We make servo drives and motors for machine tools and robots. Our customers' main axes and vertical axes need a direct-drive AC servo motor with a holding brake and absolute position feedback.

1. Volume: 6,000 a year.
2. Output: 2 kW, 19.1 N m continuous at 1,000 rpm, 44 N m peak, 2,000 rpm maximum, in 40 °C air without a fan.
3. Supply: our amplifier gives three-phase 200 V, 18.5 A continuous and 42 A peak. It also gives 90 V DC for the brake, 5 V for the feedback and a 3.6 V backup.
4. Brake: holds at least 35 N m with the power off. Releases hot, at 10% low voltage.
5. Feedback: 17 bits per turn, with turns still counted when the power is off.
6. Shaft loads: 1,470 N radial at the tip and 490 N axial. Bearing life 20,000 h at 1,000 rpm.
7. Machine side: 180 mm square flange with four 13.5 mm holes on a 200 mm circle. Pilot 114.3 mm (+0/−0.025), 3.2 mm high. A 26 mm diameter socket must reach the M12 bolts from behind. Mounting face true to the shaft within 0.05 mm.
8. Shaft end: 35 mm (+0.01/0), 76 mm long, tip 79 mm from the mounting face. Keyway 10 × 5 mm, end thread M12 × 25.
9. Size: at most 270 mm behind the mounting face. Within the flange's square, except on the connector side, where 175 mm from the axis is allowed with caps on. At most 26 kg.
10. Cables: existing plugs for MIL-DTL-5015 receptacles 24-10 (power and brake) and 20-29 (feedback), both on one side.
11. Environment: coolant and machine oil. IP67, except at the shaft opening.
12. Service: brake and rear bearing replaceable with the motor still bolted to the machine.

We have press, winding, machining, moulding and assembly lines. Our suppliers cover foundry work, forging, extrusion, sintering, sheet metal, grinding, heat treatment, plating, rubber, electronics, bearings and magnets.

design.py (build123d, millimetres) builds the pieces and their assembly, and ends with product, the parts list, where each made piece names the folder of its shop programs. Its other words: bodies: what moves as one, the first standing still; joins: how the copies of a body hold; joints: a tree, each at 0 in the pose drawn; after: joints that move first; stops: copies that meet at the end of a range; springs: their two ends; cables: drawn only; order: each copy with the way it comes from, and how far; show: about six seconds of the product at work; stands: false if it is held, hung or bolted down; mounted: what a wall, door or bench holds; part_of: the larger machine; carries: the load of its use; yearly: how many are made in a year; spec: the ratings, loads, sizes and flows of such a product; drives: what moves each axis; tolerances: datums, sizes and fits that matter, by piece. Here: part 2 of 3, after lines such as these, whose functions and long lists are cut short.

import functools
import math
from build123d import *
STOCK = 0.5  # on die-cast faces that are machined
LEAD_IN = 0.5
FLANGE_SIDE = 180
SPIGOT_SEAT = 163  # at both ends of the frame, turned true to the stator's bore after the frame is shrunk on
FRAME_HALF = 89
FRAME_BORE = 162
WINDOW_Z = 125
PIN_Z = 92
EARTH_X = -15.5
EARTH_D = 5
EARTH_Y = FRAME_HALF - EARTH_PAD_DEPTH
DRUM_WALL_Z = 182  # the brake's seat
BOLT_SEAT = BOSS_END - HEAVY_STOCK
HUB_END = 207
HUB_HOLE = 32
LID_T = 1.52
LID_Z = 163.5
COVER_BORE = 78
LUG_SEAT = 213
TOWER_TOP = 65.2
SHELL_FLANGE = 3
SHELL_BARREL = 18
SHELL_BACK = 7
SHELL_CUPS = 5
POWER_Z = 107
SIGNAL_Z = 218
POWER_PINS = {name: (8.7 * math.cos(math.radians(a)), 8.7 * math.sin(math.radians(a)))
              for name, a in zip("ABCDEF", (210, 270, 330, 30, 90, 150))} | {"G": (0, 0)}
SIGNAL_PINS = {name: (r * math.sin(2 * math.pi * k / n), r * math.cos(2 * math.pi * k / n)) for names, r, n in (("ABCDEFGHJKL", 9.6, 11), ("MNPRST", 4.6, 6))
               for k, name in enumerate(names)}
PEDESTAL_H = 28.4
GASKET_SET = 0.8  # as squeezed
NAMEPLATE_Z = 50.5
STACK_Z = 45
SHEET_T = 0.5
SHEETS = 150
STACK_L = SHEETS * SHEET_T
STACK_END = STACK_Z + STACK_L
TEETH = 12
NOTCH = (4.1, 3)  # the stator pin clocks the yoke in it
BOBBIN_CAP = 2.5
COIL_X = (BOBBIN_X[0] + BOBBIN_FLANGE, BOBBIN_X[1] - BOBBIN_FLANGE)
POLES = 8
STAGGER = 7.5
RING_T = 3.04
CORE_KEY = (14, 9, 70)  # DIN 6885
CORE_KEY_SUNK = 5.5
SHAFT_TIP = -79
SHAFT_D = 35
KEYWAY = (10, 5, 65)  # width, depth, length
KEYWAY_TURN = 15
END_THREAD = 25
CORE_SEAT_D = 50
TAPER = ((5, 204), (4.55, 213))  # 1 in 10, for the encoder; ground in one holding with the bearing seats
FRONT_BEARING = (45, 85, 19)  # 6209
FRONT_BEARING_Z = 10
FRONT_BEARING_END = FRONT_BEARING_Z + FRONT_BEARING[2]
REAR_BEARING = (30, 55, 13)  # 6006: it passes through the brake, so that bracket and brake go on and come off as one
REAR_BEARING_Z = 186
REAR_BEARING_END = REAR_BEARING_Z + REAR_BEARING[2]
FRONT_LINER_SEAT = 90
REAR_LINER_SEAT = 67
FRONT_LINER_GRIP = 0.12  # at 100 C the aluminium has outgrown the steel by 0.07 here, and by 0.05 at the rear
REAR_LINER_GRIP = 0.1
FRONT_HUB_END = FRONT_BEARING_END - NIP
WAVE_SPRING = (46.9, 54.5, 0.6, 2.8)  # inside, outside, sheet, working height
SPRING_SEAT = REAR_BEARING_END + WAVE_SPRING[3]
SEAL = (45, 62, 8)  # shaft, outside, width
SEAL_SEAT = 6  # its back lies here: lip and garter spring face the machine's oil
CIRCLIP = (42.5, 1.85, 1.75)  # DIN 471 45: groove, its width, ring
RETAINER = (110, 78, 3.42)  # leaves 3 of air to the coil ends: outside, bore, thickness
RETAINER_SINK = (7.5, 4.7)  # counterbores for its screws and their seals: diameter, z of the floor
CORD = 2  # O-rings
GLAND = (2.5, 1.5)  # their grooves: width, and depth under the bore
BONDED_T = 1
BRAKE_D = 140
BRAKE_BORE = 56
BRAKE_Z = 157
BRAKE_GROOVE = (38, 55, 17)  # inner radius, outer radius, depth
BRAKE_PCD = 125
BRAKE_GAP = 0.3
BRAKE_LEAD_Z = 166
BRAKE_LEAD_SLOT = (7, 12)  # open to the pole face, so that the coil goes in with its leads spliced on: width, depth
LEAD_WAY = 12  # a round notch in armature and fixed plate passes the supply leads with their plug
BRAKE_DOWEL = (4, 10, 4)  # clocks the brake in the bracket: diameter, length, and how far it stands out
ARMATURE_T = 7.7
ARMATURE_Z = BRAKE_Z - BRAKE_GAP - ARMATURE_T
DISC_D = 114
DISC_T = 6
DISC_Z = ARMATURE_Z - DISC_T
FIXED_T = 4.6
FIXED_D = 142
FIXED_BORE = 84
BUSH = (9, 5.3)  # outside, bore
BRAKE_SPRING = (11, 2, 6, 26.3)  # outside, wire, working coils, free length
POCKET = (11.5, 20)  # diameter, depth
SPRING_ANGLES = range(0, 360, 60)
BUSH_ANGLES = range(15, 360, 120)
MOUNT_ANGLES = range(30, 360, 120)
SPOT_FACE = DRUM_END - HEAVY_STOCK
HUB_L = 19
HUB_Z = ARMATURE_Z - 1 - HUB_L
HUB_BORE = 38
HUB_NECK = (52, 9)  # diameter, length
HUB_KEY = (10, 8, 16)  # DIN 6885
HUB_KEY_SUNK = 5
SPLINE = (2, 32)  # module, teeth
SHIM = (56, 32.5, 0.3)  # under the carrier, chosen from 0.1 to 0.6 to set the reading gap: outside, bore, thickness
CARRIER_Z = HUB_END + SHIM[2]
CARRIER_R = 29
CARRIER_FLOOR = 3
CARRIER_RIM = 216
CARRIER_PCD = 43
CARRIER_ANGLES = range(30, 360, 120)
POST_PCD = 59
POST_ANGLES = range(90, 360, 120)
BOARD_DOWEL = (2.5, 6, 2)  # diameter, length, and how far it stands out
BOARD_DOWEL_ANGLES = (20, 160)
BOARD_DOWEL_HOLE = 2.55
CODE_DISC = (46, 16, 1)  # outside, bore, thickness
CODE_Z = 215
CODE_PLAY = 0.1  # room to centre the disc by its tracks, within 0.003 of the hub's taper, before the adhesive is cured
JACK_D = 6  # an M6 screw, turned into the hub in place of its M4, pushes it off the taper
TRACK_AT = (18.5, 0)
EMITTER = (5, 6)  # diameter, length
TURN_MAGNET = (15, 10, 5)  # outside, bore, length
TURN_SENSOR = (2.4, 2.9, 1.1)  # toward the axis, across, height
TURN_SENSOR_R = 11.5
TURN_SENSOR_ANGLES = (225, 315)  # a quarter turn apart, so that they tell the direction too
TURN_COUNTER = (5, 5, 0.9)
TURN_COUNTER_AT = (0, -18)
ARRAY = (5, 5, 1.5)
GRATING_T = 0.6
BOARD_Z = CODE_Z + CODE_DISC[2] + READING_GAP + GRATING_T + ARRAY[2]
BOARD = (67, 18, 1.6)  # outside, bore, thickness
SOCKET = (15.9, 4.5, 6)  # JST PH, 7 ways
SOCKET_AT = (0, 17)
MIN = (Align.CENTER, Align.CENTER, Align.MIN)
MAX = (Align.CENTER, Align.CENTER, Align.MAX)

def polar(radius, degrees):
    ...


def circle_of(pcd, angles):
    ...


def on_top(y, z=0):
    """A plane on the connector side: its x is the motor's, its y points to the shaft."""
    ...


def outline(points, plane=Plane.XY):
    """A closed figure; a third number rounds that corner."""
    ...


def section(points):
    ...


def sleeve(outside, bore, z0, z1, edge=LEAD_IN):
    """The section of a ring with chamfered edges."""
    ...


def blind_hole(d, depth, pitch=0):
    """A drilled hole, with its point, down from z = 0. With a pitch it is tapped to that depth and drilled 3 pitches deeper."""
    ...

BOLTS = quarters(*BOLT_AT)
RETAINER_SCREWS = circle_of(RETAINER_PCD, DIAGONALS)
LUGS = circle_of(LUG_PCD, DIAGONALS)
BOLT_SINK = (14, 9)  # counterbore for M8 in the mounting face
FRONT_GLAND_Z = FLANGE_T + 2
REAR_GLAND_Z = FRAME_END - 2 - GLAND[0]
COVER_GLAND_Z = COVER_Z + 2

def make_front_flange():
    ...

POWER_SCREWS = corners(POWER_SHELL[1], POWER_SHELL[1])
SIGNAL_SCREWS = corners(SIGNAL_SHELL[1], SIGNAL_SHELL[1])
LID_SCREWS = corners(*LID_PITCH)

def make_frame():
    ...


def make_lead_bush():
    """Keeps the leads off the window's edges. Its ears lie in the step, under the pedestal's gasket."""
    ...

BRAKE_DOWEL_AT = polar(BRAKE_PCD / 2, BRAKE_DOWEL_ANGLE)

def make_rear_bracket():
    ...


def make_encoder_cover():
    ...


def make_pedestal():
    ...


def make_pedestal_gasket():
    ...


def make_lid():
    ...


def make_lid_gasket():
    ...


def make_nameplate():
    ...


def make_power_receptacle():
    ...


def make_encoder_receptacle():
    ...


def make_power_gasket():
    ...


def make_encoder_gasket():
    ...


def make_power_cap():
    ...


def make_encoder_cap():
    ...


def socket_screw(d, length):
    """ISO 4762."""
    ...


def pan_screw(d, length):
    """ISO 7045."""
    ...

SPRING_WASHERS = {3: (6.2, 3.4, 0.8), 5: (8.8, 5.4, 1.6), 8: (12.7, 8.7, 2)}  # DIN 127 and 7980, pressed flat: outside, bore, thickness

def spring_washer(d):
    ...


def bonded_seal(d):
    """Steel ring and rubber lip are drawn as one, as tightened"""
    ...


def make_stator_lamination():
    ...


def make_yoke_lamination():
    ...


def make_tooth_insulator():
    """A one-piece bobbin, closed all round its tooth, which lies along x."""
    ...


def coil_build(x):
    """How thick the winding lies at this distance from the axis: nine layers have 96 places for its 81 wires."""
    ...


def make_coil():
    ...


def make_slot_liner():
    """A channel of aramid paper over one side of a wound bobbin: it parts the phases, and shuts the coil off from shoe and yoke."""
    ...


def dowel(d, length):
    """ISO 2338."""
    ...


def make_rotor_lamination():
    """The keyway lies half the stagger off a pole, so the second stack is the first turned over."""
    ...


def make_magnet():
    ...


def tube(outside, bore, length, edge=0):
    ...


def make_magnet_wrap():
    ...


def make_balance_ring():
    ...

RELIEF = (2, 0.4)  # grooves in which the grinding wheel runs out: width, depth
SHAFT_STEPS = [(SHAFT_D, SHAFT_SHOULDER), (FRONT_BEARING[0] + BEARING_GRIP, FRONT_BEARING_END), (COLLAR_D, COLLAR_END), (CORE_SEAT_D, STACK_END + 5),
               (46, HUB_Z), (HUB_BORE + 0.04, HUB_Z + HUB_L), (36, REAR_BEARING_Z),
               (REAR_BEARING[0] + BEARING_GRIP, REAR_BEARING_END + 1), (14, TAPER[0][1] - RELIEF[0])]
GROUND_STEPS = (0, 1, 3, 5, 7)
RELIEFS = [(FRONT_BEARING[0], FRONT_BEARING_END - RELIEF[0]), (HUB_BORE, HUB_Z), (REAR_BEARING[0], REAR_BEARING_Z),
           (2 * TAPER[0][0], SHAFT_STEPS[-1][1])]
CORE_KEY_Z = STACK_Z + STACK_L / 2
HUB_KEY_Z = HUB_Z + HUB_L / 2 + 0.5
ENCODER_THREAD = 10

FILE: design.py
def shaft_contour(stock=0):
    """From the tip to the encoder's end; stock is left on the faces that are ground."""
    (a, za), (b, zb), (c, zc), (d, zd), (e, ze), (f, zf), (g, zg), (h, zh), (i, zi) = [(dia / 2 + stock * (k in GROUND_STEPS), z)
            for k, (dia, z) in enumerate(SHAFT_STEPS)]

    def lead_in(r, z, drop, run):
        """The chamfer of a ground face that ends at z; the stock lengthens it."""
        return [(r - stock - drop, z), (r, z + run * (1 + stock / drop))][:: 1 if run > 0 else -1]

    return [*lead_in(a, SHAFT_TIP, 1, 1), (a, za), *lead_in(b, za, 0.9, 2), (b, zb), (c - 0.5, zb), (c, zb + 0.5), (c, zc - 0.5), (c - 0.5, zc), (d, zc),
            *lead_in(d, zd, 0.5, -1.5), (e, zd), (e, ze - 0.5), (e - 0.5, ze),
            (f, ze), *lead_in(f, zf + 1, f - stock - g, -1.8), (g, zg - 0.3), (g - 0.3, zg), (h, zg), *lead_in(h, zh, 1, -1), (i, zh), (i, zi - 0.5),
            (i - 0.5, zi), (TAPER[0][0] + stock, zi), *[(r + stock, z) for r, z in TAPER]]


def make_shaft():
    """Its keyways face +x."""
    with BuildPart() as shaft:
        revolve(section([(0, SHAFT_TIP), *shaft_contour(), (0, TAPER[1][1])]), Axis.Z)
        for floor, z, wide in [(CIRCLIP[0] / 2, FRONT_BEARING_Z - CIRCLIP[1], CIRCLIP[1]), *[(d / 2 - RELIEF[1], z, RELIEF[0]) for d, z in RELIEFS]]:
            revolve(section([(floor, z), (floor + 2, z), (floor + 2, z + wide), (floor, z + wide)]), Axis.Z, mode=Mode.SUBTRACT)
        for floor, z, wide, long in ((SHAFT_D / 2 - KEYWAY[1], SHAFT_TIP, KEYWAY[0], 2 * KEYWAY[2]),
                                     (CORE_SEAT_D / 2 - CORE_KEY_SUNK, CORE_KEY_Z, CORE_KEY[0], CORE_KEY[2]),
                                     (HUB_BORE / 2 - HUB_KEY_SUNK, HUB_KEY_Z, HUB_KEY[0], HUB_KEY[2])):
            with BuildSketch(Plane.YZ.offset(floor)):
                with Locations((0, z)):
                    SlotOverall(long, wide, rotation=90)
            extrude(amount=7, mode=Mode.SUBTRACT)
        with Locations(Location((0, 0, SHAFT_TIP), (180, 0, 0))):
            add(blind_hole(12, END_THREAD, 1.75), mode=Mode.SUBTRACT)
            Cone(6, 6.3, 0.3, align=MAX, mode=Mode.SUBTRACT)
        with Locations((0, 0, TAPER[1][1])):
            add(blind_hole(4, ENCODER_THREAD, 0.7), mode=Mode.SUBTRACT)
            Cone(2, 2.5, 0.5, align=MAX, mode=Mode.SUBTRACT)
    return shaft.part


def parallel_key(wide, high, long):
    with BuildPart() as key:
        with BuildSketch():
            SlotOverall(long, wide)
        extrude(amount=high)
        chamfer(key.faces().sort_by(Axis.Z)[0].edges() + key.faces().sort_by(Axis.Z)[-1].edges(), 0.5)
    return key.part


def ball_track(bearing, play=0):
    bore, outside, wide = bearing
    return Pos(0, 0, wide / 2) * Torus((bore + outside) / 4, 0.15 * (outside - bore) + play, mode=Mode.PRIVATE)


def inner_ring(bearing):
    bore, outside, wide = bearing
    with BuildPart() as ring:
        add(tube(bore + 0.32 * (outside - bore), bore, wide, 0.6))
        add(ball_track(bearing, 0.05), mode=Mode.SUBTRACT)
    return ring.part


def outer_ring(bearing):
    """With both seals, which stand back from the faces; the balls are one ring"""
    bore, outside, wide = bearing
    a, b, c = (bore + 0.32 * (outside - bore)) / 2 + 0.05, outside / 2 - 0.11 * (outside - bore), outside / 2
    with BuildPart() as ring:
        revolve(section([(a, 0.8), (b, 0.8), (b, 0), (c, 0, 1), (c, wide, 1), (b, wide), (b, wide - 0.8), (a, wide - 0.8)]), Axis.Z)
        add(ball_track(bearing))
    return ring.part


# The liners are shrunk in before their housings' fits are finished, and bored in place, true to the spigots; retainer and brake body trap them.
# The front bore is H6, and the rear one G6, in which the bearing slides: outside, bore, length
FRONT_LINER = (FRONT_LINER_SEAT + FRONT_LINER_GRIP, FRONT_BEARING[1] + 0.01, FRONT_HUB_END - FRONT_BEARING_Z)
REAR_LINER = (REAR_LINER_SEAT + REAR_LINER_GRIP, REAR_BEARING[1] + 0.02, SPRING_SEAT - DRUM_WALL_Z)
FRONT_LINER_BAND = [-0.01, 0.012]  # 85 H6
REAR_LINER_BAND = [-0.01, 0.009]  # 55 G6


def make_front_liner():
    return tube(*FRONT_LINER, LEAD_IN)


def make_rear_liner():
    return tube(*REAR_LINER, LEAD_IN)


def make_bearing_retainer():
    with BuildPart() as retainer:
        Cylinder(RETAINER[0] / 2, RETAINER[2], align=MIN)
        Hole(RETAINER[1] / 2)
        with Locations(*RETAINER_SCREWS):
            Hole(4 / 2)  # M4
    return retainer.part


def make_oil_seal():
    """z = 0 is its closed back. Grease between its two lips keeps them wet where the machine has no oil."""
    r, h, w = SEAL[0] / 2, (SEAL[1] - SEAL[0]) / 2, SEAL[2]
    case = [(0.93, 0), (1, 0.1), (1, 0.9), (0.93, 1), (0.76, 1), (0.72, 0.95), (0.72, 0.28)]
    lip = [(0.3, 0.28), (0.25, 0.42), (0.3, 0.56), (0.3, 0.76), (0.36, 0.8), (0.36, 0.88), (0.3, 0.95), (0.23, 0.95), (0, 0.72), (0.205, 0.28), (0.22, 0)]
    with BuildPart() as seal:
        with BuildSketch(Plane.XZ):
            add(outline([(r + a * h, b * w) for a, b in case] + [(r + a * w, b * w) for a, b in lip]))
            with Locations((r + 0.34 * w, 0.66 * w)):
                Circle(0.07 * w)  # garter spring
            add(outline([(r + a * w, b * w) for a, b in ((0.25, 0.02), (0.25, 0.2), (0, 0.1), (0, 0.04))]))  # second lip
        revolve(axis=Axis.Z)
    return seal.part


def make_circlip():
    inner, wide, lug, gap = CIRCLIP[0] / 2, 4.7, 6.7, 5.6
    with BuildPart() as clip:
        with BuildSketch():
            with Locations((0, 0.2 * wide)):
                Circle(inner + 0.8 * wide)
            with Locations((0, -0.6 * inner)):
                Rectangle(gap + 10, inner, align=(Align.CENTER, Align.MAX))
            Circle(inner + lug, mode=Mode.INTERSECT)
            Circle(inner, mode=Mode.SUBTRACT)
            Rectangle(gap, 2 * inner, align=(Align.CENTER, Align.MAX), mode=Mode.SUBTRACT)
            with Locations((-5.3, -24.9), (5.3, -24.9)):
                Circle(1.25, mode=Mode.SUBTRACT)
        extrude(amount=CIRCLIP[2])
    return clip.part


def make_wave_spring():
    bore, outside, sheet, high = WAVE_SPRING
    rim = lambda d: Edge.make_spline([(*polar(d / 2, a), (high - sheet) / 2 * (1 + math.cos(math.radians(3 * a)))) for a in range(0, 360, 10)], periodic=True)
    with BuildPart() as spring:
        extrude(Face.make_surface_from_curves(rim(bore), rim(outside)), amount=sheet, dir=(0, 0, 1))
    return spring.part


def o_ring(bore):
    with BuildPart() as ring:
        Torus(bore / 2 - GLAND[1] + CORD / 2, CORD / 2)
    return ring.part


BRAKE_L = DRUM_WALL_Z - BRAKE_Z
BRAKE_THREAD = 13
PLATE_THREAD = 10
DOWEL_DEPTH = BRAKE_DOWEL[1] - BRAKE_DOWEL[2] + 1.5
BUSH_PLACES = circle_of(BRAKE_PCD, BUSH_ANGLES)
SPRING_PLACES = circle_of(BRAKE_PCD, SPRING_ANGLES)
BRAKE_MOUNTS = circle_of(BRAKE_PCD, MOUNT_ANGLES)
PLATE_HOLES = circle_of(BRAKE_PCD, range(0, 360, 120))


def make_brake_body():
    """z = 0 is the pole face."""
    inner, outer, deep = BRAKE_GROOVE
    with BuildPart() as body:
        revolve(section(sleeve(BRAKE_D, BRAKE_BORE, 0, BRAKE_L)), Axis.Z)
        revolve(section([(inner, 0), (outer, 0), (outer, deep), (inner, deep)]), Axis.Z, mode=Mode.SUBTRACT)
        with Locations(*SPRING_PLACES):
            Cylinder(POCKET[0] / 2, POCKET[1], align=MIN, mode=Mode.SUBTRACT)
        with Locations(*[Location((x, y, 0), (180, 0, 0)) for x, y in BUSH_PLACES]):
            add(blind_hole(5, PLATE_THREAD, 0.8), mode=Mode.SUBTRACT)
        with Locations(*[(x, y, BRAKE_L) for x, y in BRAKE_MOUNTS]):
            add(blind_hole(6, BRAKE_THREAD, 1), mode=Mode.SUBTRACT)
        with Locations((*BRAKE_DOWEL_AT, BRAKE_L)):
            add(blind_hole(BRAKE_DOWEL[0], DOWEL_DEPTH), mode=Mode.SUBTRACT)
        with Locations((0, BRAKE_D / 2)):
            Box(BRAKE_LEAD_SLOT[0], BRAKE_D - inner - outer, BRAKE_LEAD_SLOT[1], align=MIN, mode=Mode.SUBTRACT)
    return body.part


SPOOL = (BRAKE_GROOVE[0] + 0.25, BRAKE_GROOVE[1] - 0.2, BRAKE_GROOVE[2] - 0.6)  # inner radius, outer radius, width
SPOOL_WALL = 1.5
SPOOL_EDGE = 1.2


def make_brake_bobbin():
    a, b, wide = SPOOL
    with BuildPart() as bobbin:
        revolve(section([(a, 0), (b, 0), (b, SPOOL_EDGE), (a + SPOOL_WALL + 0.2, SPOOL_WALL), (a + SPOOL_WALL + 0.2, wide - SPOOL_WALL), (b, wide - SPOOL_EDGE),
                         (b, wide), (a, wide), (a + 0.2, wide / 2)]), Axis.Z)
    return bobbin.part


def make_brake_coil():
    a, b, wide = SPOOL
    with BuildPart() as coil:
        revolve(section([(a + SPOOL_WALL + 0.2, SPOOL_WALL), (b - 0.5, SPOOL_EDGE + 0.02), (b - 0.5, wide - SPOOL_EDGE - 0.02),
                         (a + SPOOL_WALL + 0.2, wide - SPOOL_WALL)]), Axis.Z)
    return coil.part


GUIDE_SLOT = BUSH[0] + 0.5
PLATE_LEAD_WAY = polar(BRAKE_D / 2, BUSH_ANGLES[0] - 90)


def make_armature():
    with BuildPart() as armature:
        with BuildSketch():
            Circle(BRAKE_D / 2)
            Circle(BRAKE_BORE / 2, mode=Mode.SUBTRACT)
            with PolarLocations(BRAKE_PCD / 2 + 6, len(BUSH_ANGLES), BUSH_ANGLES[0]):
                SlotCenterToCenter(12, GUIDE_SLOT, mode=Mode.SUBTRACT)
            with Locations((0, BRAKE_D / 2)):
                Circle(LEAD_WAY / 2, mode=Mode.SUBTRACT)
        extrude(amount=ARMATURE_T)
    return armature.part


def make_fixed_plate():
    """z = 0 is the friction face."""
    with BuildPart() as plate:
        Cylinder(FIXED_D / 2, FIXED_T, align=MIN)
        Hole(FIXED_BORE / 2)
        with Locations(PLATE_LEAD_WAY):
            Hole(LEAD_WAY / 2)
        with Locations(*[(x, y, FIXED_T) for x, y in PLATE_HOLES]):
            CounterSinkHole(5.5 / 2, 11.2 / 2, counter_sink_angle=90)
    return plate.part


BUSH_L = BRAKE_Z - DISC_Z
SPRING_L = POCKET[1] + BRAKE_GAP


def make_spacer_bush():
    with BuildPart() as bush:
        Cylinder(BUSH[0] / 2, BUSH_L, align=MIN)
        chamfer(bush.edges().filter_by(GeomType.CIRCLE), 0.3)
        Hole(BUSH[1] / 2)
    return bush.part


def make_brake_spring():
    return tube(BRAKE_SPRING[0], BRAKE_SPRING[0] - 2 * BRAKE_SPRING[1], SPRING_L)


def spline_outline(root, tip, backlash):
    """Involute teeth of 20 degrees; one lies on +x."""
    module, teeth = SPLINE
    pitch = module * teeth / 2
    base = pitch * math.cos(math.radians(20))
    involute = lambda r: math.sqrt(max((r / base) ** 2 - 1, 0)) - math.acos(min(base / r, 1))
    half = lambda r: math.degrees((math.pi * module / 2 - backlash) / (2 * pitch) + involute(pitch) - involute(r))
    with BuildSketch() as wheel:
        with BuildLine():
            for a in [k * 360 / teeth for k in range(teeth)]:
                for side in (-1, 1):
                    ThreePointArc(*[polar(r, a + side * half(r)) for r in (root + 0.7, pitch, tip)])
                ThreePointArc(polar(tip, a - half(tip)), polar(tip, a), polar(tip, a + half(tip)))
                ThreePointArc(polar(root + 0.7, a + half(root + 0.7)), polar(root, a + 180 / teeth), polar(root + 0.7, a + 360 / teeth - half(root + 0.7)))
        make_face()
    return wheel.sketch


SPLINE_R = SPLINE[0] * SPLINE[1] / 2
HUB_SECTION = [(HUB_BORE / 2 + LEAD_IN, 0), (HUB_NECK[0] / 2 - LEAD_IN, 0), (HUB_NECK[0] / 2, LEAD_IN), (HUB_NECK[0] / 2, HUB_NECK[1]),
               (SPLINE_R + SPLINE[0], HUB_NECK[1]), (SPLINE_R + SPLINE[0], HUB_L - 1),
               (SPLINE_R + SPLINE[0] - 1, HUB_L), (HUB_BORE / 2, HUB_L), (HUB_BORE / 2, LEAD_IN)]
HUB_KEYWAY = HUB_BORE / 2 + 3.3


def make_brake_hub():
    with BuildPart() as hub:
        revolve(section(HUB_SECTION), Axis.Z)
        extrude(spline_outline(SPLINE_R - 1.25 * SPLINE[0], SPLINE_R + SPLINE[0] + 0.1, 0.1), HUB_L, dir=(0, 0, 1), mode=Mode.INTERSECT)
        Box(HUB_KEYWAY, HUB_KEY[0], HUB_L, align=(Align.MIN, Align.CENTER, Align.MIN), mode=Mode.SUBTRACT)
    return hub.part


def make_friction_disc():
    with BuildPart() as disc:
        Cylinder(DISC_D / 2, DISC_T, align=MIN)
        for z in (0, DISC_T - 0.8):  # only the outer ring rubs
            with Locations((0, 0, z)):
                Cylinder(45, 0.8, align=MIN, mode=Mode.SUBTRACT)
        extrude(spline_outline(SPLINE_R - SPLINE[0], SPLINE_R + 1.25 * SPLINE[0], -0.1), DISC_T, dir=(0, 0, 1), mode=Mode.SUBTRACT)
    return disc.part


def countersunk_screw(length):
    """ISO 10642, M5."""
    with BuildPart() as screw:
        revolve(section([(0, -length), (2, -length), (2.5, 0.5 - length), (2.5, -3.1), (5.6, 0), (0, 0)]), Axis.Z)
        with BuildSketch():
            RegularPolygon(3 / 2, 6, major_radius=False)
        extrude(amount=-2.2, mode=Mode.SUBTRACT)
    return screw.part


# The encoder's carrier has z = 0 on its shim
CARRIER_PILOT = (HUB_HOLE - 0.04, 3)
CARRIER_BORE = 25
POST_H = BOARD_Z - CARRIER_Z
POST_THREAD = 6
POSTS = circle_of(POST_PCD, POST_ANGLES)
DOWEL_POSTS = circle_of(POST_PCD, BOARD_DOWEL_ANGLES)
DOWEL_POST_DEPTH = BOARD_DOWEL[1] - BOARD_DOWEL[2] + 1.5
CARRIER_SCREWS = circle_of(CARRIER_PCD, CARRIER_ANGLES)
CARRIER_FOOT = [(34, 0), (CARRIER_PILOT[0] / 2, 0), (CARRIER_PILOT[0] / 2, LEAD_IN - CARRIER_PILOT[1]), (CARRIER_PILOT[0] / 2 - LEAD_IN, -CARRIER_PILOT[1]),
                (11, -CARRIER_PILOT[1])]


@functools.cache
def carrier_casting():
    rim, foot, r = CARRIER_RIM - CARRIER_Z, -CARRIER_PILOT[1] - STOCK, CARRIER_PILOT[0] / 2
    with BuildPart() as casting:
        revolve(section([(CARRIER_BORE / 2 + 0.2, foot), (r + 0.4, foot), (r + 0.6, -STOCK, 0.8), (CARRIER_R, -STOCK), (CARRIER_R - 0.3, rim),
                         (CARRIER_R - 2.7, rim), (CARRIER_R - 3.1, CARRIER_FLOOR, 1), (CARRIER_BORE / 2 - 0.2, CARRIER_FLOOR)]), Axis.Z)
        with BuildSketch(Plane.XY.offset(-STOCK)):
            with Locations(*POSTS, *DOWEL_POSTS):
                Circle(3.7)
        extrude(amount=POST_H + 2 * STOCK, taper=2)
        notch = outline([(-3, CARRIER_FLOOR), (3, CARRIER_FLOOR), (3.5, rim), (-3.5, rim)], Plane.YZ.offset(CARRIER_R - 6))  # for the emitter's lead
        extrude(notch, 8, dir=(1, 0, 0), mode=Mode.SUBTRACT)
    return casting.part


def make_encoder_carrier():
    with BuildPart() as carrier:
        add(carrier_casting())
        revolve(section([*CARRIER_FOOT, (11, -5), (34, -5)]), Axis.Z, mode=Mode.SUBTRACT)
        with Locations((0, 0, POST_H)):
            Cylinder(40, 2, align=MIN, mode=Mode.SUBTRACT)
            with Locations(*POSTS):
                add(blind_hole(2.5, POST_THREAD, 0.45), mode=Mode.SUBTRACT)
            with Locations(*DOWEL_POSTS):
                add(blind_hole(BOARD_DOWEL[0], DOWEL_POST_DEPTH), mode=Mode.SUBTRACT)
        with Locations(*CARRIER_SCREWS):
            Hole(3.4 / 2)
        with Locations(TRACK_AT):
            Hole(EMITTER[0] / 2)
    return carrier.part


def make_encoder_shim():
    with BuildPart() as shim:
        add(tube(*SHIM))
        with Locations(*CARRIER_SCREWS):
            Hole(3.4 / 2)
    return shim.part


# The hub is of ferritic stainless, which grows as the glass does within 2 millionths a kelvin: under 10 MPa in the disc at 70 K more
DISC_WASHER = (9, 4.3, 0.8)  # ISO 7089 M4: outside, bore, thickness
DISC_HUB_Z = TAPER[0][1] + 1
DISC_HUB_END = CODE_Z + CODE_DISC[2] + TURN_MAGNET[2]
DISC_HUB_OUTSIDE = [(7.2, DISC_HUB_Z), (7.5, DISC_HUB_Z + 0.3), (7.5, CODE_Z - 2.5), (13, CODE_Z - 2.5), (13, CODE_Z), (CODE_DISC[1] / 2 - CODE_PLAY, CODE_Z),
                    (CODE_DISC[1] / 2 - CODE_PLAY, CODE_Z + CODE_DISC[2]),
                    (TURN_MAGNET[1] / 2 - 0.03, CODE_Z + CODE_DISC[2]), (TURN_MAGNET[1] / 2 - 0.03, DISC_HUB_END - 0.3),
                    (TURN_MAGNET[1] / 2 - 0.33, DISC_HUB_END)]
DISC_HUB_BORE = [(TAPER[0][0] + 0.25, DISC_HUB_Z), (TAPER[0][0] - 0.065, DISC_HUB_Z + 0.3), (TAPER[1][0] - 0.05, TAPER[1][1] + 1), (JACK_D / 2, TAPER[1][1] + 1)]


def make_disc_hub():
    with BuildPart() as hub:
        revolve(section([*DISC_HUB_OUTSIDE, (JACK_D / 2, DISC_HUB_END), *DISC_HUB_BORE[::-1]]), Axis.Z)
    return hub.part


def make_code_disc():
    return tube(*CODE_DISC)


def make_turn_magnet():
    return tube(*TURN_MAGNET, 0.3)


def make_emitter():
    """An LED behind a collimating lens; z = 0 is its collar."""
    r = EMITTER[0] / 2 - 0.02
    with BuildPart() as emitter:
        revolve(section([(0, -2.5), (r, -2.5), (r, 0), (r + 0.6, 0), (r + 0.6, 1.5), (r, 1.5), (r, EMITTER[1] - 2, 2), (0, EMITTER[1] - 2)]), Axis.Z)
    return emitter.part


def make_encoder_board():
    with BuildPart() as board:
        Cylinder(BOARD[0] / 2, BOARD[2], align=MIN)
        Hole(BOARD[1] / 2)
        with Locations(*POSTS):
            Hole(2.7 / 2)
        with Locations(*DOWEL_POSTS):
            Hole(BOARD_DOWEL_HOLE / 2)
    return board.part


def block(x, y, z):
    with BuildPart() as piece:
        Box(x, y, z, align=MIN)
    return piece.part


def shroud(size, floor):
    """A keyed socket, open toward +z."""
    with BuildPart() as socket:
        Box(*size, align=MIN)
        with Locations((0, 0, floor)):
            Box(size[0] - 1.2, size[1] - 1.2, size[2], align=MIN, mode=Mode.SUBTRACT)
            Box(1.5, size[1], size[2], align=(Align.CENTER, Align.MIN, Align.MIN), mode=Mode.SUBTRACT)
    return socket.part


def plug(size, length):
    """What goes into that socket, and grips it by its width."""
    with BuildPart() as housing:
        Box(size[0] - 1.16, size[1] - 1.2, length, align=MIN)
        Box(1.4, size[1] / 2, length, align=(Align.CENTER, Align.MIN, Align.MIN))
    return housing.part


LUG_PALM = (8.5, 1.7)  # ring terminal 4 mm2: width, thickness
LUG_TUBE = (4.8, 7)  # diameter, length
LUG_REACH = 15.75  # from the screw to the tube's end


def make_earth_lug():
    with BuildPart() as lug:
        with BuildSketch():
            Circle(LUG_PALM[0] / 2)
            Rectangle(LUG_REACH - LUG_TUBE[1] + 1, LUG_TUBE[0], align=(Align.MIN, Align.CENTER))
            Circle(5.3 / 2, mode=Mode.SUBTRACT)
        extrude(amount=LUG_PALM[1])
        with BuildSketch(Plane.YZ.offset(LUG_REACH)):
            with Locations((0, LUG_TUBE[0] / 2 + 0.05)):
                Circle(LUG_TUBE[0] / 2)
        extrude(amount=-LUG_TUBE[1])
    return lug.part


BRAKE_SOCKET = (5.9, 4.5, 11)  # 2 ways at 2 mm, wire to wire
BRAKE_SOCKET_END = 172  # where the coil's leads enter it
BRAKE_PLUG = (9, 4.5)  # length, and how much of it stands out for the fingers
CLIP = (11, 8, 1)  # base, length, wall
PLUG_L = 6.5


def make_socket_clip():
    """Its base sticks to the lid at z = 0; its jaws spring over the brake's socket."""
    (base, long, wall), half, top = CLIP, BRAKE_SOCKET[0] / 2, CLIP[2] + BRAKE_SOCKET[1]
    jaw = [(base / 2, 0), (base / 2, wall), (half + wall, wall), (half + wall, top + wall), (half + 0.2, top + wall), (half - 0.3, top), (half, top), (half, wall)]
    with BuildPart() as clip:
        extrude(outline([*jaw, *[(-x, z) for x, z in jaw[::-1]]], Plane.XZ), long / 2, both=True)
    return clip.part


# Heights above the axis on the connector side
SEAT_Y = FRAME_HALF + GASKET_SET
POWER_Y = SEAT_Y + PEDESTAL_H + GASKET_SET
SIGNAL_Y = TOWER_TOP + GASKET_SET
BRAKE_SOCKET_Y = SEAT_Y - CLIP[2] - BRAKE_SOCKET[1] / 2

MOTOR = Location(Plane(origin=(0, 0, FLANGE_SIDE / 2), x_dir=(-1, 0, 0), z_dir=(0, 1, 0)))  # it lies on its side, the shaft toward -y
ROTOR = MOTOR * Rot(0, 0, 90 + KEYWAY_TURN)
OVER = Rot(180, 0, 0)


def fixed(z, x=0, y=0):
    return MOTOR * Pos(x, y, z)


def turning(z):
    return ROTOR * Pos(0, 0, z)


def above(y, z, x=0, forward=0):
    return MOTOR * Location(on_top(y, z)) * Pos(x, forward)


def in_keyway(floor, z):
    return ROTOR * Pos(floor, 0, z) * Rot(0, 90, 0)


def spot(x, y, z):
    """A point in the motor's axes, in the product's."""
    return [round(v, 3) for v in (-x, z, y + FLANGE_SIDE / 2)]


def heading(x, y, z):
    return [-x, z, y]


def named(piece, count, first=1):
    return [f"{piece}-{k}" for k in range(first, first + count)]


def cable(d, finish, *points):
    """Each point is (x, y, z) or (x, y, z, heading), in the motor's axes."""
    return {"d": d, "finish": finish, "through": [["stator", spot(*p[:3]), *[heading(*way) for way in p[3:]]] for p in points]}


LEFT, RIGHT, DOWN, UP, FORWARD, BACK = (-1, 0, 0), (1, 0, 0), (0, -1, 0), (0, 1, 0), (0, 0, -1), (0, 0, 1)
CUP_DROP = SHELL_BACK + SHELL_CUPS


def power_cup(pin):
    x, forward = POWER_PINS[pin]
    return (x, POWER_Y - CUP_DROP, POWER_Z - forward, DOWN)


def phase_lead(pin, side, colour):
    """From the receptacle through the frame's window to the first coil of that phase."""
    x, z = POWER_PINS[pin][0], WINDOW_Z - 0.5
    last = [(x + 6.5 * side, 74.3, z, (side, -0.6, 0)), (*polar(COIL_X[1], 90 - 30 * side), z, (0.45 * side, -0.9, 0))] if side else [(0, COIL_X[1], z, DOWN)]
    return cable(3, colour, power_cup(pin), (x, 88, z, DOWN), (x, 83, z, DOWN), *last)


def coil_link(radius, start, end):
    """Sleeved winding wire from the rear end of one coil over its neighbours to another."""
    crown = STACK_END + BOBBIN_CAP + coil_build(radius)
    between = [(*polar(radius, a), crown + 2.2) for a in range(start + 15, end, 15)]
    return cable(3, "white plastic", (*polar(radius, start + 2), crown), *between, (*polar(radius, end - 2), crown))


def earth_lead(pin, colour):
    """A loose turn in the pedestal lets the lug be screwed down while the receptacle is held aside."""
    x, y, z = EARTH_X + LUG_REACH, EARTH_Y + LUG_TUBE[0] / 2, POWER_Z
    cup = power_cup(pin)
    return cable(3, colour, cup, (-1.5, 98, cup[2], LEFT), (-10, 96.5, 94.5, FORWARD), (1.5, 94.5, 87, RIGHT), (12.5, 92.5, 96.5, BACK), (x + 3, y, z, LEFT),
                 (x, y, z, LEFT))


def brake_lead(pin, k, colour):
    """From the receptacle through the window and the brake's lead way to the plug. Its loose turn under the lid is the length that lets
    the plug be fed through before the bracket slides home, and be joined outside."""
    over, rim, side = POWER_PINS["A"][0] / 2 + 0.7 * k, BRAKE_D / 2, 0.7 * k  # between two phase leads
    end = BRAKE_SOCKET_END - BRAKE_SOCKET[2] - BRAKE_PLUG[1]
    return cable(1.2, colour, power_cup(pin), (over, 102, 108, BACK), (over, 90, WINDOW_Z, DOWN), (over, 79, WINDOW_Z + 1, (0, -1, 0.3)),
                 (side - 1, rim + 1.5, 136, BACK), (side, rim + 1, 146, BACK), (8.5 + side, 75, LID_Z, BACK), (0, 76, 175 + side, LEFT),
                 (-8.5 - side, 77, LID_Z + 2, FORWARD), (-4 - side, 77.5 - side, end, FORWARD), (-2 - side, 82, end - 5 - side, UP),
                 (-k, BRAKE_SOCKET_Y, end, BACK))


def brake_tail(k, colour):
    """The coil's own lead, out through the slot in the brake's body, and in a bight to the socket, which can so be lifted out with the lid."""
    x = 2.5 + 0.7 * k
    return cable(1.2, colour, (k, SPOOL[1] - 0.5, BRAKE_LEAD_Z, UP), (k, BRAKE_D / 2 - 2, BRAKE_LEAD_Z, UP), (x, 73, LID_Z - 2.5, FORWARD),
                 (x, 77, LID_Z - 6.5, UP), (x, 81, LID_Z - 2.5, BACK), (x, 78.5, BRAKE_SOCKET_END, BACK), (1 + k, 82.5, BRAKE_SOCKET_END + 4.2, UP),
                 (k, BRAKE_SOCKET_Y, BRAKE_SOCKET_END, FORWARD))


def signal_wire(pin, way, colour):
    """One turn round the axis under the cover's roof, so that the cover can be laid aside before the plug is drawn."""
    x, forward = SIGNAL_PINS[pin]
    across, top = SOCKET_AT[0] + 2 * (way - 4), BOARD_Z + BOARD[2] + 1 + PLUG_L
    r, z = 25 - 0.6 * across, top + 3.7
    return cable(1, colour, (x, SIGNAL_Y - CUP_DROP, SIGNAL_Z - forward, DOWN), (-0.6 * across, 38, 227), (*polar(r + 4, 55), z), (r, 0, z, DOWN),
                 (0, -r, z, LEFT), (3 - r, 0, z, UP), (across - 3.2, SOCKET_AT[1] - 3.2, z + 0.6, (1, 1, 0)), (across, SOCKET_AT[1], top, FORWARD))


if __name__ == "__main__":
    stator_sheet, rotor_sheet, insulator, coil, magnet = make_stator_lamination(), make_rotor_lamination(), make_tooth_insulator(), make_coil(), make_magnet()
    yoke_sheet, slot_liner, board_dowel, small_washer = make_yoke_lamination(), make_slot_liner(), dowel(*BOARD_DOWEL[:2]), spring_washer(3)
    ring, bush, spring, washer = make_balance_ring(), make_spacer_bush(), make_brake_spring(), spring_washer(8)
    turn_sensor = block(*TURN_SENSOR)
    frame_o_ring, power_seal, retainer_seal, brake_seal = o_ring(SPIGOT_SEAT), bonded_seal(3), bonded_seal(4), bonded_seal(6)
    front_bolt, rear_bolt = socket_screw(8, 30), socket_screw(8, 60)
    retainer_screw, brake_screw, cover_screw = socket_screw(4, 30), socket_screw(6, 16), socket_screw(4, 25)
    plate_screw, long_screw, short_screw, board_screw, lid_screw = countersunk_screw(25), pan_screw(3, 40), pan_screw(3, 10), pan_screw(2.5, 6), pan_screw(3, 8)
    teeth = [Rot(0, 0, k * 360 / TEETH) for k in range(TEETH)]
    poles = [k * 360 / POLES for k in range(POLES)]
    socket_place = fixed(BRAKE_SOCKET_END, 0, BRAKE_SOCKET_Y) * OVER
    plug_floor = BRAKE_SOCKET[2] + BRAKE_PLUG[1] - BRAKE_PLUG[0]
    assembly = Compound(children=[
        MOTOR * make_frame(),  # Frame-1
        MOTOR * make_front_flange(),  # Front flange-1
        MOTOR * make_rear_bracket(),  # Rear bracket-1
        MOTOR * make_encoder_cover(),  # Encoder cover-1
        above(SEAT_Y, POWER_Z) * make_pedestal(),  # Pedestal-1
        above(FRAME_HALF, WINDOW_Z) * OVER * make_lead_bush(),  # Lead bush-1
        above(FRAME_HALF - 0.1, POWER_Z) * make_pedestal_gasket(),  # Pedestal gasket-1
        above(POWER_Y - 0.9, POWER_Z) * make_power_gasket(),  # Power gasket-1
        above(POWER_Y, POWER_Z) * make_power_receptacle(),  # Power receptacle-1
        above(POWER_Y + SHELL_FLANGE + SHELL_BARREL, POWER_Z) * make_power_cap(),  # Power cap-1
        above(TOWER_TOP - 0.1, SIGNAL_Z) * make_encoder_gasket(),  # Encoder gasket-1
        above(SIGNAL_Y, SIGNAL_Z) * make_encoder_receptacle(),  # Encoder receptacle-1
        above(SIGNAL_Y + SHELL_FLANGE + SHELL_BARREL, SIGNAL_Z) * make_encoder_cap(),  # Encoder cap-1
        above(FRAME_HALF - 0.1, LID_Z) * make_lid_gasket(),  # Lid gasket-1
        above(SEAT_Y, LID_Z) * make_lid(),  # Lid-1
        above(FRAME_HALF, NAMEPLATE_Z) * make_nameplate(),  # Nameplate-1
        *[fixed(STACK_Z + k * SHEET_T) * stator_sheet for k in range(SHEETS)],  # Stator lamination
        *[fixed(STACK_Z + k * SHEET_T) * yoke_sheet for k in range(SHEETS)],  # Yoke lamination
        *[fixed(STACK_Z + STACK_L / 2) * turn * insulator for turn in teeth],  # Tooth insulator
        *[fixed(STACK_Z + STACK_L / 2) * turn * over * slot_liner for over in (Location(), OVER) for turn in teeth],  # Slot liner
        *[fixed(STACK_Z + STACK_L / 2) * turn * coil for turn in teeth],  # Coil
        above(FRAME_BORE / 2 - NOTCH[1], PIN_Z) * dowel(4, 10),  # Stator pin-1
        ROTOR * make_shaft(),  # Shaft-1
        in_keyway(CORE_SEAT_D / 2 - CORE_KEY_SUNK, CORE_KEY_Z) * parallel_key(*CORE_KEY),  # Core key-1
        *[turning(STACK_Z + k * SHEET_T) * rotor_sheet for k in range(SHEETS // 2)],  # Rotor lamination

        *[turning(STACK_Z + (k + 1) * SHEET_T) * OVER * rotor_sheet for k in range(SHEETS // 2, SHEETS)],  # Rotor lamination
        *[turning(STACK_Z + 0.05 + row * STACK_L / 2) * Rot(0, 0, a + STAGGER * (0.5 - row)) * magnet for row in (0, 1) for a in poles],  # Magnet
        turning(STACK_Z) * make_magnet_wrap(),  # Magnet wrap-1
        *[turning(z) * OVER * ring for z in (STACK_Z, STACK_END + RING_T)],  # Balance ring
        fixed(FRONT_BEARING_Z) * make_front_liner(),  # Front liner-1
        fixed(FRONT_BEARING_Z) * outer_ring(FRONT_BEARING),  # Front bearing outer ring-1
        turning(FRONT_BEARING_Z) * inner_ring(FRONT_BEARING),  # Front bearing inner ring-1
        turning(FRONT_BEARING_Z - CIRCLIP[2]) * make_circlip(),  # Circlip-1
        fixed(FRONT_BEARING_END) * make_bearing_retainer(),  # Bearing retainer-1
        fixed(SEAL_SEAT) * OVER * make_oil_seal(),  # Oil seal-1
        fixed(DRUM_WALL_Z) * make_rear_liner(),  # Rear liner-1
        fixed(REAR_BEARING_Z) * outer_ring(REAR_BEARING),  # Rear bearing outer ring-1
        turning(REAR_BEARING_Z) * inner_ring(REAR_BEARING),  # Rear bearing inner ring-1
        fixed(REAR_BEARING_END) * make_wave_spring(),  # Wave spring-1
        *[fixed(z + GLAND[0] / 2) * frame_o_ring for z in (FRONT_GLAND_Z, REAR_GLAND_Z)],  # Frame O-ring
        fixed(COVER_GLAND_Z + GLAND[0] / 2) * o_ring(COVER_BORE),  # Cover O-ring-1
        in_keyway(HUB_BORE / 2 - HUB_KEY_SUNK, HUB_KEY_Z) * parallel_key(*HUB_KEY),  # Hub key-1
        turning(HUB_Z) * make_brake_hub(),  # Brake hub-1
        turning(DISC_Z) * make_friction_disc(),  # Friction disc-1
        fixed(BRAKE_Z) * make_brake_body(),  # Brake body-1
        fixed(BRAKE_Z + BRAKE_GROOVE[2] - SPOOL[2]) * make_brake_bobbin(),  # Brake bobbin-1
        fixed(BRAKE_Z + BRAKE_GROOVE[2] - SPOOL[2]) * make_brake_coil(),  # Brake coil-1
        fixed(ARMATURE_Z) * make_armature(),  # Armature-1
        fixed(DISC_Z) * Rot(0, 0, BUSH_ANGLES[0]) * OVER * make_fixed_plate(),  # Fixed plate-1
        *[fixed(DISC_Z, x, y) * bush for x, y in BUSH_PLACES],  # Spacer bush
        *[fixed(BRAKE_Z - BRAKE_GAP, x, y) * spring for x, y in SPRING_PLACES],  # Brake spring
        fixed(DRUM_WALL_Z + BRAKE_DOWEL[2] - BRAKE_DOWEL[1], *BRAKE_DOWEL_AT) * dowel(*BRAKE_DOWEL[:2]),  # Brake dowel-1
        socket_place * shroud(BRAKE_SOCKET, plug_floor),  # Brake socket-1
        socket_place * Pos(0, 0, plug_floor) * plug(BRAKE_SOCKET, BRAKE_PLUG[0]),  # Brake plug-1
        above(SEAT_Y, BRAKE_SOCKET_END - BRAKE_SOCKET[2] / 2) * OVER * make_socket_clip(),  # Socket clip-1
        fixed(HUB_END) * make_encoder_shim(),  # Encoder shim-1
        fixed(CARRIER_Z) * make_encoder_carrier(),  # Encoder carrier-1
        *[fixed(BOARD_Z + BOARD_DOWEL[2] - BOARD_DOWEL[1], x, y) * board_dowel for x, y in DOWEL_POSTS],  # Board dowel
        fixed(CARRIER_Z + CARRIER_FLOOR, *TRACK_AT) * make_emitter(),  # Emitter-1
        ROTOR * make_disc_hub(),  # Disc hub-1
        turning(CODE_Z) * make_code_disc(),  # Code disc-1
        turning(CODE_Z + CODE_DISC[2]) * make_turn_magnet(),  # Turn magnet-1
        fixed(BOARD_Z) * make_encoder_board(),  # Encoder board-1
        fixed(BOARD_Z - ARRAY[2], *TRACK_AT) * block(*ARRAY),  # Photodiode array-1
        fixed(BOARD_Z - ARRAY[2] - GRATING_T, *TRACK_AT) * block(*ARRAY[:2], GRATING_T),  # Fixed grating-1
        fixed(BOARD_Z + BOARD[2], *SOCKET_AT) * shroud(SOCKET, 1),  # Board socket-1
        fixed(BOARD_Z + BOARD[2] + 1, *SOCKET_AT) * plug(SOCKET, PLUG_L),  # Harness plug-1
        *[fixed(BOARD_Z + BOARD[2]) * Rot(0, 0, a) * Pos(TURN_SENSOR_R, 0) * turn_sensor for a in TURN_SENSOR_ANGLES],  # Turn sensor
        fixed(BOARD_Z + BOARD[2], *TURN_COUNTER_AT) * block(*TURN_COUNTER),  # Turn counter-1
        above(EARTH_Y, POWER_Z, EARTH_X) * make_earth_lug(),  # Earth lug-1
        above(EARTH_Y + LUG_PALM[1], POWER_Z, EARTH_X) * spring_washer(EARTH_D),  # Earth washer-1
        above(EARTH_Y + LUG_PALM[1] + SPRING_WASHERS[EARTH_D][2], POWER_Z, EARTH_X) * pan_screw(EARTH_D, 10),  # Earth screw-1
        *[fixed(BOLT_SINK[1], x, y) * OVER * front_bolt for x, y in BOLTS],  # Front bolt
        *[fixed(BOLT_SEAT, x, y) * washer for x, y in BOLTS],  # Spring washer
        *[fixed(BOLT_SEAT + SPRING_WASHERS[8][2], x, y) * rear_bolt for x, y in BOLTS],  # Rear bolt
        *[fixed(RETAINER_SINK[1] - BONDED_T, x, y) * retainer_seal for x, y in RETAINER_SCREWS],  # Retainer screw seal
        *[fixed(RETAINER_SINK[1] - BONDED_T, x, y) * OVER * retainer_screw for x, y in RETAINER_SCREWS],  # Retainer screw
        *[fixed(DISC_Z - FIXED_T, x, y) * OVER * plate_screw for x, y in BUSH_PLACES],  # Plate screw
        *[fixed(SPOT_FACE, x, y) * brake_seal for x, y in BRAKE_MOUNTS],  # Brake screw seal
        *[fixed(SPOT_FACE + BONDED_T, x, y) * brake_screw for x, y in BRAKE_MOUNTS],  # Brake screw
        *[fixed(LUG_SEAT, x, y) * cover_screw for x, y in LUGS],  # Cover screw
        *[fixed(CARRIER_Z + CARRIER_FLOOR, x, y) * lid_screw for x, y in CARRIER_SCREWS],  # Carrier screw
        *[fixed(BOARD_Z + BOARD[2], x, y) * board_screw for x, y in POSTS],  # Board screw
        turning(DISC_HUB_END) * tube(*DISC_WASHER),  # Disc washer-1
        turning(DISC_HUB_END + DISC_WASHER[2]) * socket_screw(4, 16),  # Disc screw-1
        *[above(POWER_Y + SHELL_FLANGE, POWER_Z, *at) * power_seal for at in POWER_SCREWS],  # Power screw seal
        *[above(POWER_Y + SHELL_FLANGE + BONDED_T, POWER_Z, *at) * long_screw for at in POWER_SCREWS],  # Power screw
        *[above(SIGNAL_Y + SHELL_FLANGE, SIGNAL_Z, *at) * small_washer for at in SIGNAL_SCREWS],  # Small spring washer
        *[above(SIGNAL_Y + SHELL_FLANGE + SPRING_WASHERS[3][2], SIGNAL_Z, *at) * short_screw for at in SIGNAL_SCREWS],  # Encoder screw
        *[above(SEAT_Y + LID_T, LID_Z, *at) * small_washer for at in LID_SCREWS],  # Small spring washer
        *[above(SEAT_Y + LID_T + SPRING_WASHERS[3][2], LID_Z, *at) * lid_screw for at in LID_SCREWS],  # Lid screw
    ])


def made(name, material, finish):
    return {name: {"folder": name.lower().replace(" ", "_"), "material": material, "finish": finish}}


def bought(name, what, material=None, finish=None, grams=None):
    return {name: {key: value for key, value in (("bought", what), ("material", material), ("finish", finish), ("grams", grams)) if value}}


def fit(d, z, size, **more):
    """The band of a round face on the motor's axis."""
    return {"at": [-d / 2, 0, z], "size": size, **more}


def thickness(x, size, band):
    """The band between the two faces of a flat piece."""
    return {"datums": [[x, 0, 0]], "features": [{"at": [x, 0, size], "place": band}]}


def put(copies, way, travel):
    return {"put": [copies] if isinstance(copies, str) else copies, "from": heading(*way), "travel": travel}


def group(name, *steps):
    return {"group": name, "steps": list(steps)}


def first(copy):
    return {"put": [copy]}


def wound(copies):
    return {"put": copies, "in_place": "wound"}


def stacked(name, sheets):
    return group(name, first(sheets[0]), *[put(sheet, BACK, 2) for sheet in sheets[1:]])


def wound_tooth(k):
    """A bobbin is wound on a spindle, takes its two liners, and is pushed onto its tooth."""
    angle = k * 360 / TEETH
    return [group(f"coil {k + 1}", first(f"Tooth insulator-{k + 1}"), wound([f"Coil-{k + 1}"]), put(f"Slot liner-{k + 1}", (*polar(1, angle + 90), 0), 8),
                  put(f"Slot liner-{k + TEETH + 1}", (*polar(1, angle - 90), 0), 8)),
            put(f"@coil {k + 1}", (*polar(1, angle), 0), 26)]


STATOR_SHEETS, YOKE_SHEETS, ROTOR_SHEETS = [named(f"{stack} lamination", SHEETS) for stack in ("Stator", "Yoke", "Rotor")]
FRONT_BEARING_RINGS = ["Front bearing outer ring-1", "Front bearing inner ring-1"]
REAR_BEARING_RINGS = ["Rear bearing outer ring-1", "Rear bearing inner ring-1"]
AXIS = [0, 1, 0]

product = {
    "name": "AC servo motor, 180 flange, 2 kW, with brake and absolute encoder",
    "yearly": 6000,
    "pieces": {
        **made("Frame", "aluminium 6063-T6", "black paint"),
        **made("Front flange", "aluminium A356", "black paint"),
        **made("Rear bracket", "aluminium A356", "black paint"),
        **made("Encoder cover", "aluminium A380", "black paint"),
        **made("Pedestal", "aluminium A380", "black paint"),
        **made("Lead bush", "PBT-GF30 V0", "black plastic"),
        **made("Lid", "steel DC01", "black paint"),
        **made("Pedestal gasket", "rubber NBR", "black rubber"),
        **made("Lid gasket", "rubber NBR", "black rubber"),
        **made("Nameplate", "PET", "#c4c6c6 plastic"),
        **made("Stator lamination", "electrical steel M400-50A", "steel"),
        **made("Yoke lamination", "electrical steel M400-50A", "steel"),
        **made("Tooth insulator", "PPS-GF40", "black plastic"),
        **made("Slot liner", "aramid paper", "#e8e2cc plastic"),
        **made("Shaft", "steel C45", "bright steel"),
        **made("Rotor lamination", "electrical steel M400-50A", "steel"),
        **made("Balance ring", "brass C260", "brass"),
        **made("Front liner", "structural steel S355", "bright steel"),
        **made("Rear liner", "structural steel S355", "bright steel"),
        **made("Bearing retainer", "structural steel S355", "zinc steel"),
        **made("Brake hub", "steel C45", "bright steel"),
        **made("Brake body", "mild steel S235", "zinc steel"),
        **made("Brake bobbin", "PBT-GF30 V0", "black plastic"),
        **made("Armature", "mild steel S235", "bright steel"),
        **made("Fixed plate", "mild steel S235", "bright steel"),
        **made("Spacer bush", "stainless steel 303", "stainless steel"),
        **made("Brake spring", "spring steel", "blackened steel"),
        **made("Encoder carrier", "aluminium A380", "aluminium"),
        **made("Encoder shim", "stainless steel 304", "stainless steel"),
        **made("Disc hub", "stainless steel 430", "stainless steel"),
        **made("Encoder board", "FR4", "green plastic"),
        **bought("Coil", "enamelled copper wire 1.1, class H, 27 turns of 3 in hand", "copper", "copper", 146),
        **bought("Brake coil", "enamelled copper wire 0.265, 2150 turns, 90 V 41 W", "copper", "copper", 313),
        **bought("Magnet", "sintered neodymium arc magnet N42SH, 31 x 4.6 x 37.4", "neodymium", "nickel", 33),
        **bought("Magnet wrap", "aramid cord, wound on wet with epoxy", "aramid cord", "#c9a63c plastic", 12),
        **bought("Front bearing outer ring", "deep groove ball bearing 6209-2RS, 45 x 85 x 19", "bearing steel 100Cr6", "bright steel", 290),
        **bought("Front bearing inner ring", "deep groove ball bearing 6209-2RS, 45 x 85 x 19", "bearing steel 100Cr6", "bright steel", 125),
        **bought("Rear bearing outer ring", "deep groove ball bearing 6006-2RS, 30 x 55 x 13", "bearing steel 100Cr6", "bright steel", 80),
        **bought("Rear bearing inner ring", "deep groove ball bearing 6006-2RS, 30 x 55 x 13", "bearing steel 100Cr6", "bright steel", 38),
        **bought("Circlip", "shaft circlip DIN 471 45 x 1.75, groove 42.5 x 1.85", "spring steel", "blackened spring steel", 7.2),
        **bought("Wave spring", "wave spring washer for bearing 6006, 54.5 x 46.9 x 0.6, 120 N", "spring steel", "bright steel", 2.9),
        **bought("Oil seal", "rotary shaft seal 45 x 62 x 8, type AS, nbr", "rubber", "black rubber", 25),
        **bought("Frame O-ring", "ORING 160x2", "rubber NBR"),
        **bought("Cover O-ring", "ORING 75x2", "rubber NBR"),
        **bought("Power screw seal", "bonded seal M3, 3.6 x 7.5 x 1, nitrile", "zinc steel", "zinc steel", 0.2),
        **bought("Retainer screw seal", "bonded seal M4, 4.5 x 7 x 1, nitrile", "zinc steel", "zinc steel", 0.15),
        **bought("Brake screw seal", "bonded seal M6, 6.7 x 10 x 1, nitrile", "zinc steel", "zinc steel", 0.25),
        **bought("Core key", "parallel key DIN6885 A 14 x 9 x 70, steel C45", "steel C45", "bright steel", 66),
        **bought("Hub key", "parallel key DIN6885 A 10 x 8 x 16, steel C45", "steel C45", "bright steel", 8.7),
        **bought("Stator pin", "ISO2338 4x10"),
        **bought("Brake dowel", "ISO2338 4x10"),
        **bought("Board dowel", "ISO2338 2.5x6"),
        **bought("Friction disc", "splined friction disc 114 x 6, resin-bonded, ground to +-0.03, 48 N m", "phenolic laminate", "#6b5a44 plastic", 80),
        **bought("Power receptacle", "circular connector MS3102E24-10P, 7 pins, 500 V 46 A", "aluminium", "black paint", 70),
        **bought("Encoder receptacle", "circular connector MS3102E20-29P, 17 pins", "aluminium", "black paint", 42),
        **bought("Power gasket", "flange gasket for MIL shell 24", "rubber NBR", "black rubber", 1.3),
        **bought("Encoder gasket", "flange gasket for MIL shell 20", "rubber NBR", "black rubber", 1),
        **bought("Power cap", "dip-moulded vinyl dust cap 38", "soft PVC", "black plastic", 4),
        **bought("Encoder cap", "dip-moulded vinyl dust cap 32", "soft PVC", "black plastic", 3),
        **bought("Earth lug", "bare ring terminal 4 mm2, M5", "copper, tinned", "tin", 1.5),
        **bought("Brake socket", "wire-to-wire connector, 2 ways at 2 mm, 250 V 3 A, socket", "PA6", "white plastic", 0.3),
        **bought("Brake plug", "wire-to-wire connector, 2 ways at 2 mm, 250 V 3 A, plug", "PA6", "white plastic", 0.2),
        **bought("Socket clip", "self-adhesive clip for a 2-way connector, 11 x 8", "PA6", "white plastic", 0.2),
        **bought("Board socket", "board connector JST B7B-PH, 7 ways", "PA6", "white plastic", 0.5),
        **bought("Harness plug", "crimp housing JST PHR-7, 7 ways", "PA6", "orange plastic", 0.4),
        **bought("Code disc", "glass code disc 46 x 16 x 1, chrome tracks, 512 lines with nonius", "glass", "clear", 3.7),
        **bought("Fixed grating", "glass reticle 5 x 5 x 0.6", "glass", "clear", 0.04),
        **bought("Photodiode array", "photodiode array chip with amplifiers, 3 tracks, 3.3 V", "epoxy", "black plastic", 0.1),
        **bought("Emitter", "infrared LED with collimating lens, 20 mA, on a flexible lead", "epoxy", "clear", 0.3),
        **bought("Turn magnet", "ring magnet 15 x 10 x 5, magnetised across, neodymium", "neodymium", "nickel", 3.7),
        **bought("Turn sensor", "magnetic latch, magnetoresistive, low power, senses along the board, SOT-23", "epoxy", "black plastic", 0.01),
        **bought("Turn counter", "low-power microcontroller 5 x 5, runs on the 3.6 V backup", "epoxy", "black plastic", 0.05),
        # Every screw that has no spring washer is set with threadlocker. The washers of M3 and M4 come captive on their screws.
        **bought("Front bolt", "ISO4762 M8x30", finish="blackened steel"),
        **bought("Rear bolt", "ISO4762 M8x60", finish="#6a6a66 steel"),
        **bought("Spring washer", "spring lock washer M8, DIN 7980, square section, 8.1 x 12.7 x 2", "spring steel", "#6a6a66 steel", 1),
        **bought("Retainer screw", "ISO4762 M4x30"),
        **bought("Plate screw", "ISO10642 M5x25"),
        **bought("Brake screw", "ISO4762 M6x16"),
        **bought("Cover screw", "ISO4762 M4x25"),
        **bought("Disc screw", "ISO4762 M4x16"),
        **bought("Disc washer", "ISO7089 M4"),
        **bought("Carrier screw", "ISO7045 M3x8"),
        **bought("Board screw", "ISO7045 M2.5x6"),
        **bought("Earth screw", "ISO7045 M5x10"),
        **bought("Earth washer", "spring lock washer M5, DIN 7980, square section, 5.1 x 8.8 x 1.6", "spring steel", "zinc steel", 0.4),
        "Power screw": {"bought": "pan head screw DIN 7985 M3 x 40", "material": "steel", "finish": "zinc steel", "grams": 2.2,
                        "threads": [{"male": True, "d": 3, "pitch": 0.5, "from": [0, 0, 0], "to": [0, 0, -40]}]},
        **bought("Encoder screw", "ISO7045 M3x10"),
        **bought("Lid screw", "ISO7045 M3x8"),
        **bought("Small spring washer", "spring lock washer M3, DIN 127 B, 3.1 x 6.2 x 0.8", "spring steel", "zinc steel", 0.1),
    },
    "bodies": {
        "stator": ["Frame-1"],
        # The friction disc turns with the rotor, but floats along its spline within the brake's gap
        "rotor": ["Shaft-1", "Core key-1", *ROTOR_SHEETS, *named("Magnet", 2 * POLES), "Magnet wrap-1", *named("Balance ring", 2), "Front bearing inner ring-1",
                  "Rear bearing inner ring-1", "Circlip-1", "Hub key-1", "Brake hub-1", "Friction disc-1", "Disc hub-1", "Code disc-1", "Turn magnet-1",
                  "Disc washer-1", "Disc screw-1"],
        "armature": ["Armature-1"],
    },
    "joins": [
        *[[a, b, "glue"] for stack in (STATOR_SHEETS, YOKE_SHEETS, ROTOR_SHEETS) for a, b in zip(stack, stack[1:])],
        *[[sheet, "Shaft-1", "glue"] for sheet in ROTOR_SHEETS],
        *[[sheet, "Frame-1", "press"] for sheet in YOKE_SHEETS],  # shrunk
        ["Stator pin-1", "Frame-1", "press"],
        # The impregnating varnish sets dovetails, bobbins and liners
        *[[tooth, yoke, "glue"] for tooth, yoke in zip(STATOR_SHEETS, YOKE_SHEETS)],
        *[[insulator, STATOR_SHEETS[n], "glue"] for insulator in named("Tooth insulator", TEETH) for n in (0, SHEETS // 2, -1)],
        *[[f"Slot liner-{k + 1}", f"Tooth insulator-{k % TEETH + 1}", "glue"] for k in range(2 * TEETH)],
        *[[f"Coil-{k + 1}", f"Tooth insulator-{k + 1}", "tie"] for k in range(TEETH)],
        *[[f"Magnet-{k + 1}", ROTOR_SHEETS[k // POLES * SHEETS // 2 + n], "glue"] for k in range(2 * POLES) for n in (5, 37, 69)],
        *[["Magnet wrap-1", magnet, "tie"] for magnet in named("Magnet", 2 * POLES)],
        *[[copy, "Shaft-1", "press"] for copy in (*named("Balance ring", 2), "Front bearing inner ring-1", "Rear bearing inner ring-1", "Brake hub-1")],
        ["Balance ring-1", ROTOR_SHEETS[0], "glue"],
        ["Balance ring-2", ROTOR_SHEETS[-1], "glue"],
        ["Circlip-1", "Shaft-1", "snap"],
        ["Front liner-1", "Front flange-1", "press"],
        ["Rear liner-1", "Rear bracket-1", "press"],
        ["Oil seal-1", "Front flange-1", "press"],
        ["Brake coil-1", "Brake bobbin-1", "tie"],
        ["Brake bobbin-1", "Brake body-1", "glue"],  # potted
        ["Brake dowel-1", "Brake body-1", "press"],
        ["Socket clip-1", "Lid-1", "glue"],
        ["Brake socket-1", "Socket clip-1", "snap"],
        ["Brake plug-1", "Brake socket-1", "press"],
        ["Emitter-1", "Encoder carrier-1", "glue"],
        *[[pin, "Encoder carrier-1", "press"] for pin in named("Board dowel", 2)],
        ["Code disc-1", "Disc hub-1", "glue"],
        ["Turn magnet-1", "Disc hub-1", "glue"],
        ["Photodiode array-1", "Encoder board-1", "solder"],
        ["Fixed grating-1", "Photodiode array-1", "glue"],  # placed in a jig that takes the board's two dowel holes
        ["Board socket-1", "Encoder board-1", "solder"],
        *[[chip, "Encoder board-1", "solder"] for chip in (*named("Turn sensor", 2), "Turn counter-1")],
        ["Harness plug-1", "Board socket-1", "press"],
        ["Power cap-1", "Power receptacle-1", "press"],
        ["Encoder cap-1", "Encoder receptacle-1", "press"],
        ["Nameplate-1", "Frame-1", "glue"],
    ],
    "joints": [
        # Against 1340 N of springs the brake coil pulls with 2800 N; hot, it releases a gap worn to 0.5, and at 81 V one of 0.45.
        # It is only switched on and off, and is not listed among the drives
        {"name": "brake", "type": "slide", "on": "stator", "moves": "armature", "at": spot(0, 0, ARMATURE_Z), "axis": AXIS, "range": [0, BRAKE_GAP]},
        {"name": "shaft", "type": "hinge", "on": "stator", "moves": "rotor", "at": spot(0, 0, 0), "axis": AXIS, "after": {"brake": BRAKE_GAP}},
    ],
    "stops": [{"joint": "brake", "at": 0, "between": ["Armature-1", "Friction disc-1"]},
              {"joint": "brake", "at": BRAKE_GAP, "between": ["Armature-1", "Brake body-1"]}],
    "springs": [{"copy": f"Brake spring-{k + 1}", "from": ["armature", spot(x, y, BRAKE_Z - BRAKE_GAP)], "to": ["stator", spot(x, y, BRAKE_Z + POCKET[1])]}
                for k, (x, y) in enumerate(SPRING_PLACES)],
    "drives": [
        # With hot magnets, 108 turns a phase give 21 N m at 18.5 A and 44.7 at 42 A; with cold ones they induce 151 V between phases at 2000 rpm.
        {"joint": "shaft", "by": ["Coil-1", "Magnet-1"], "rated": 19.1, "peak": 44, "speed": 12000, "brake": True},
    ],
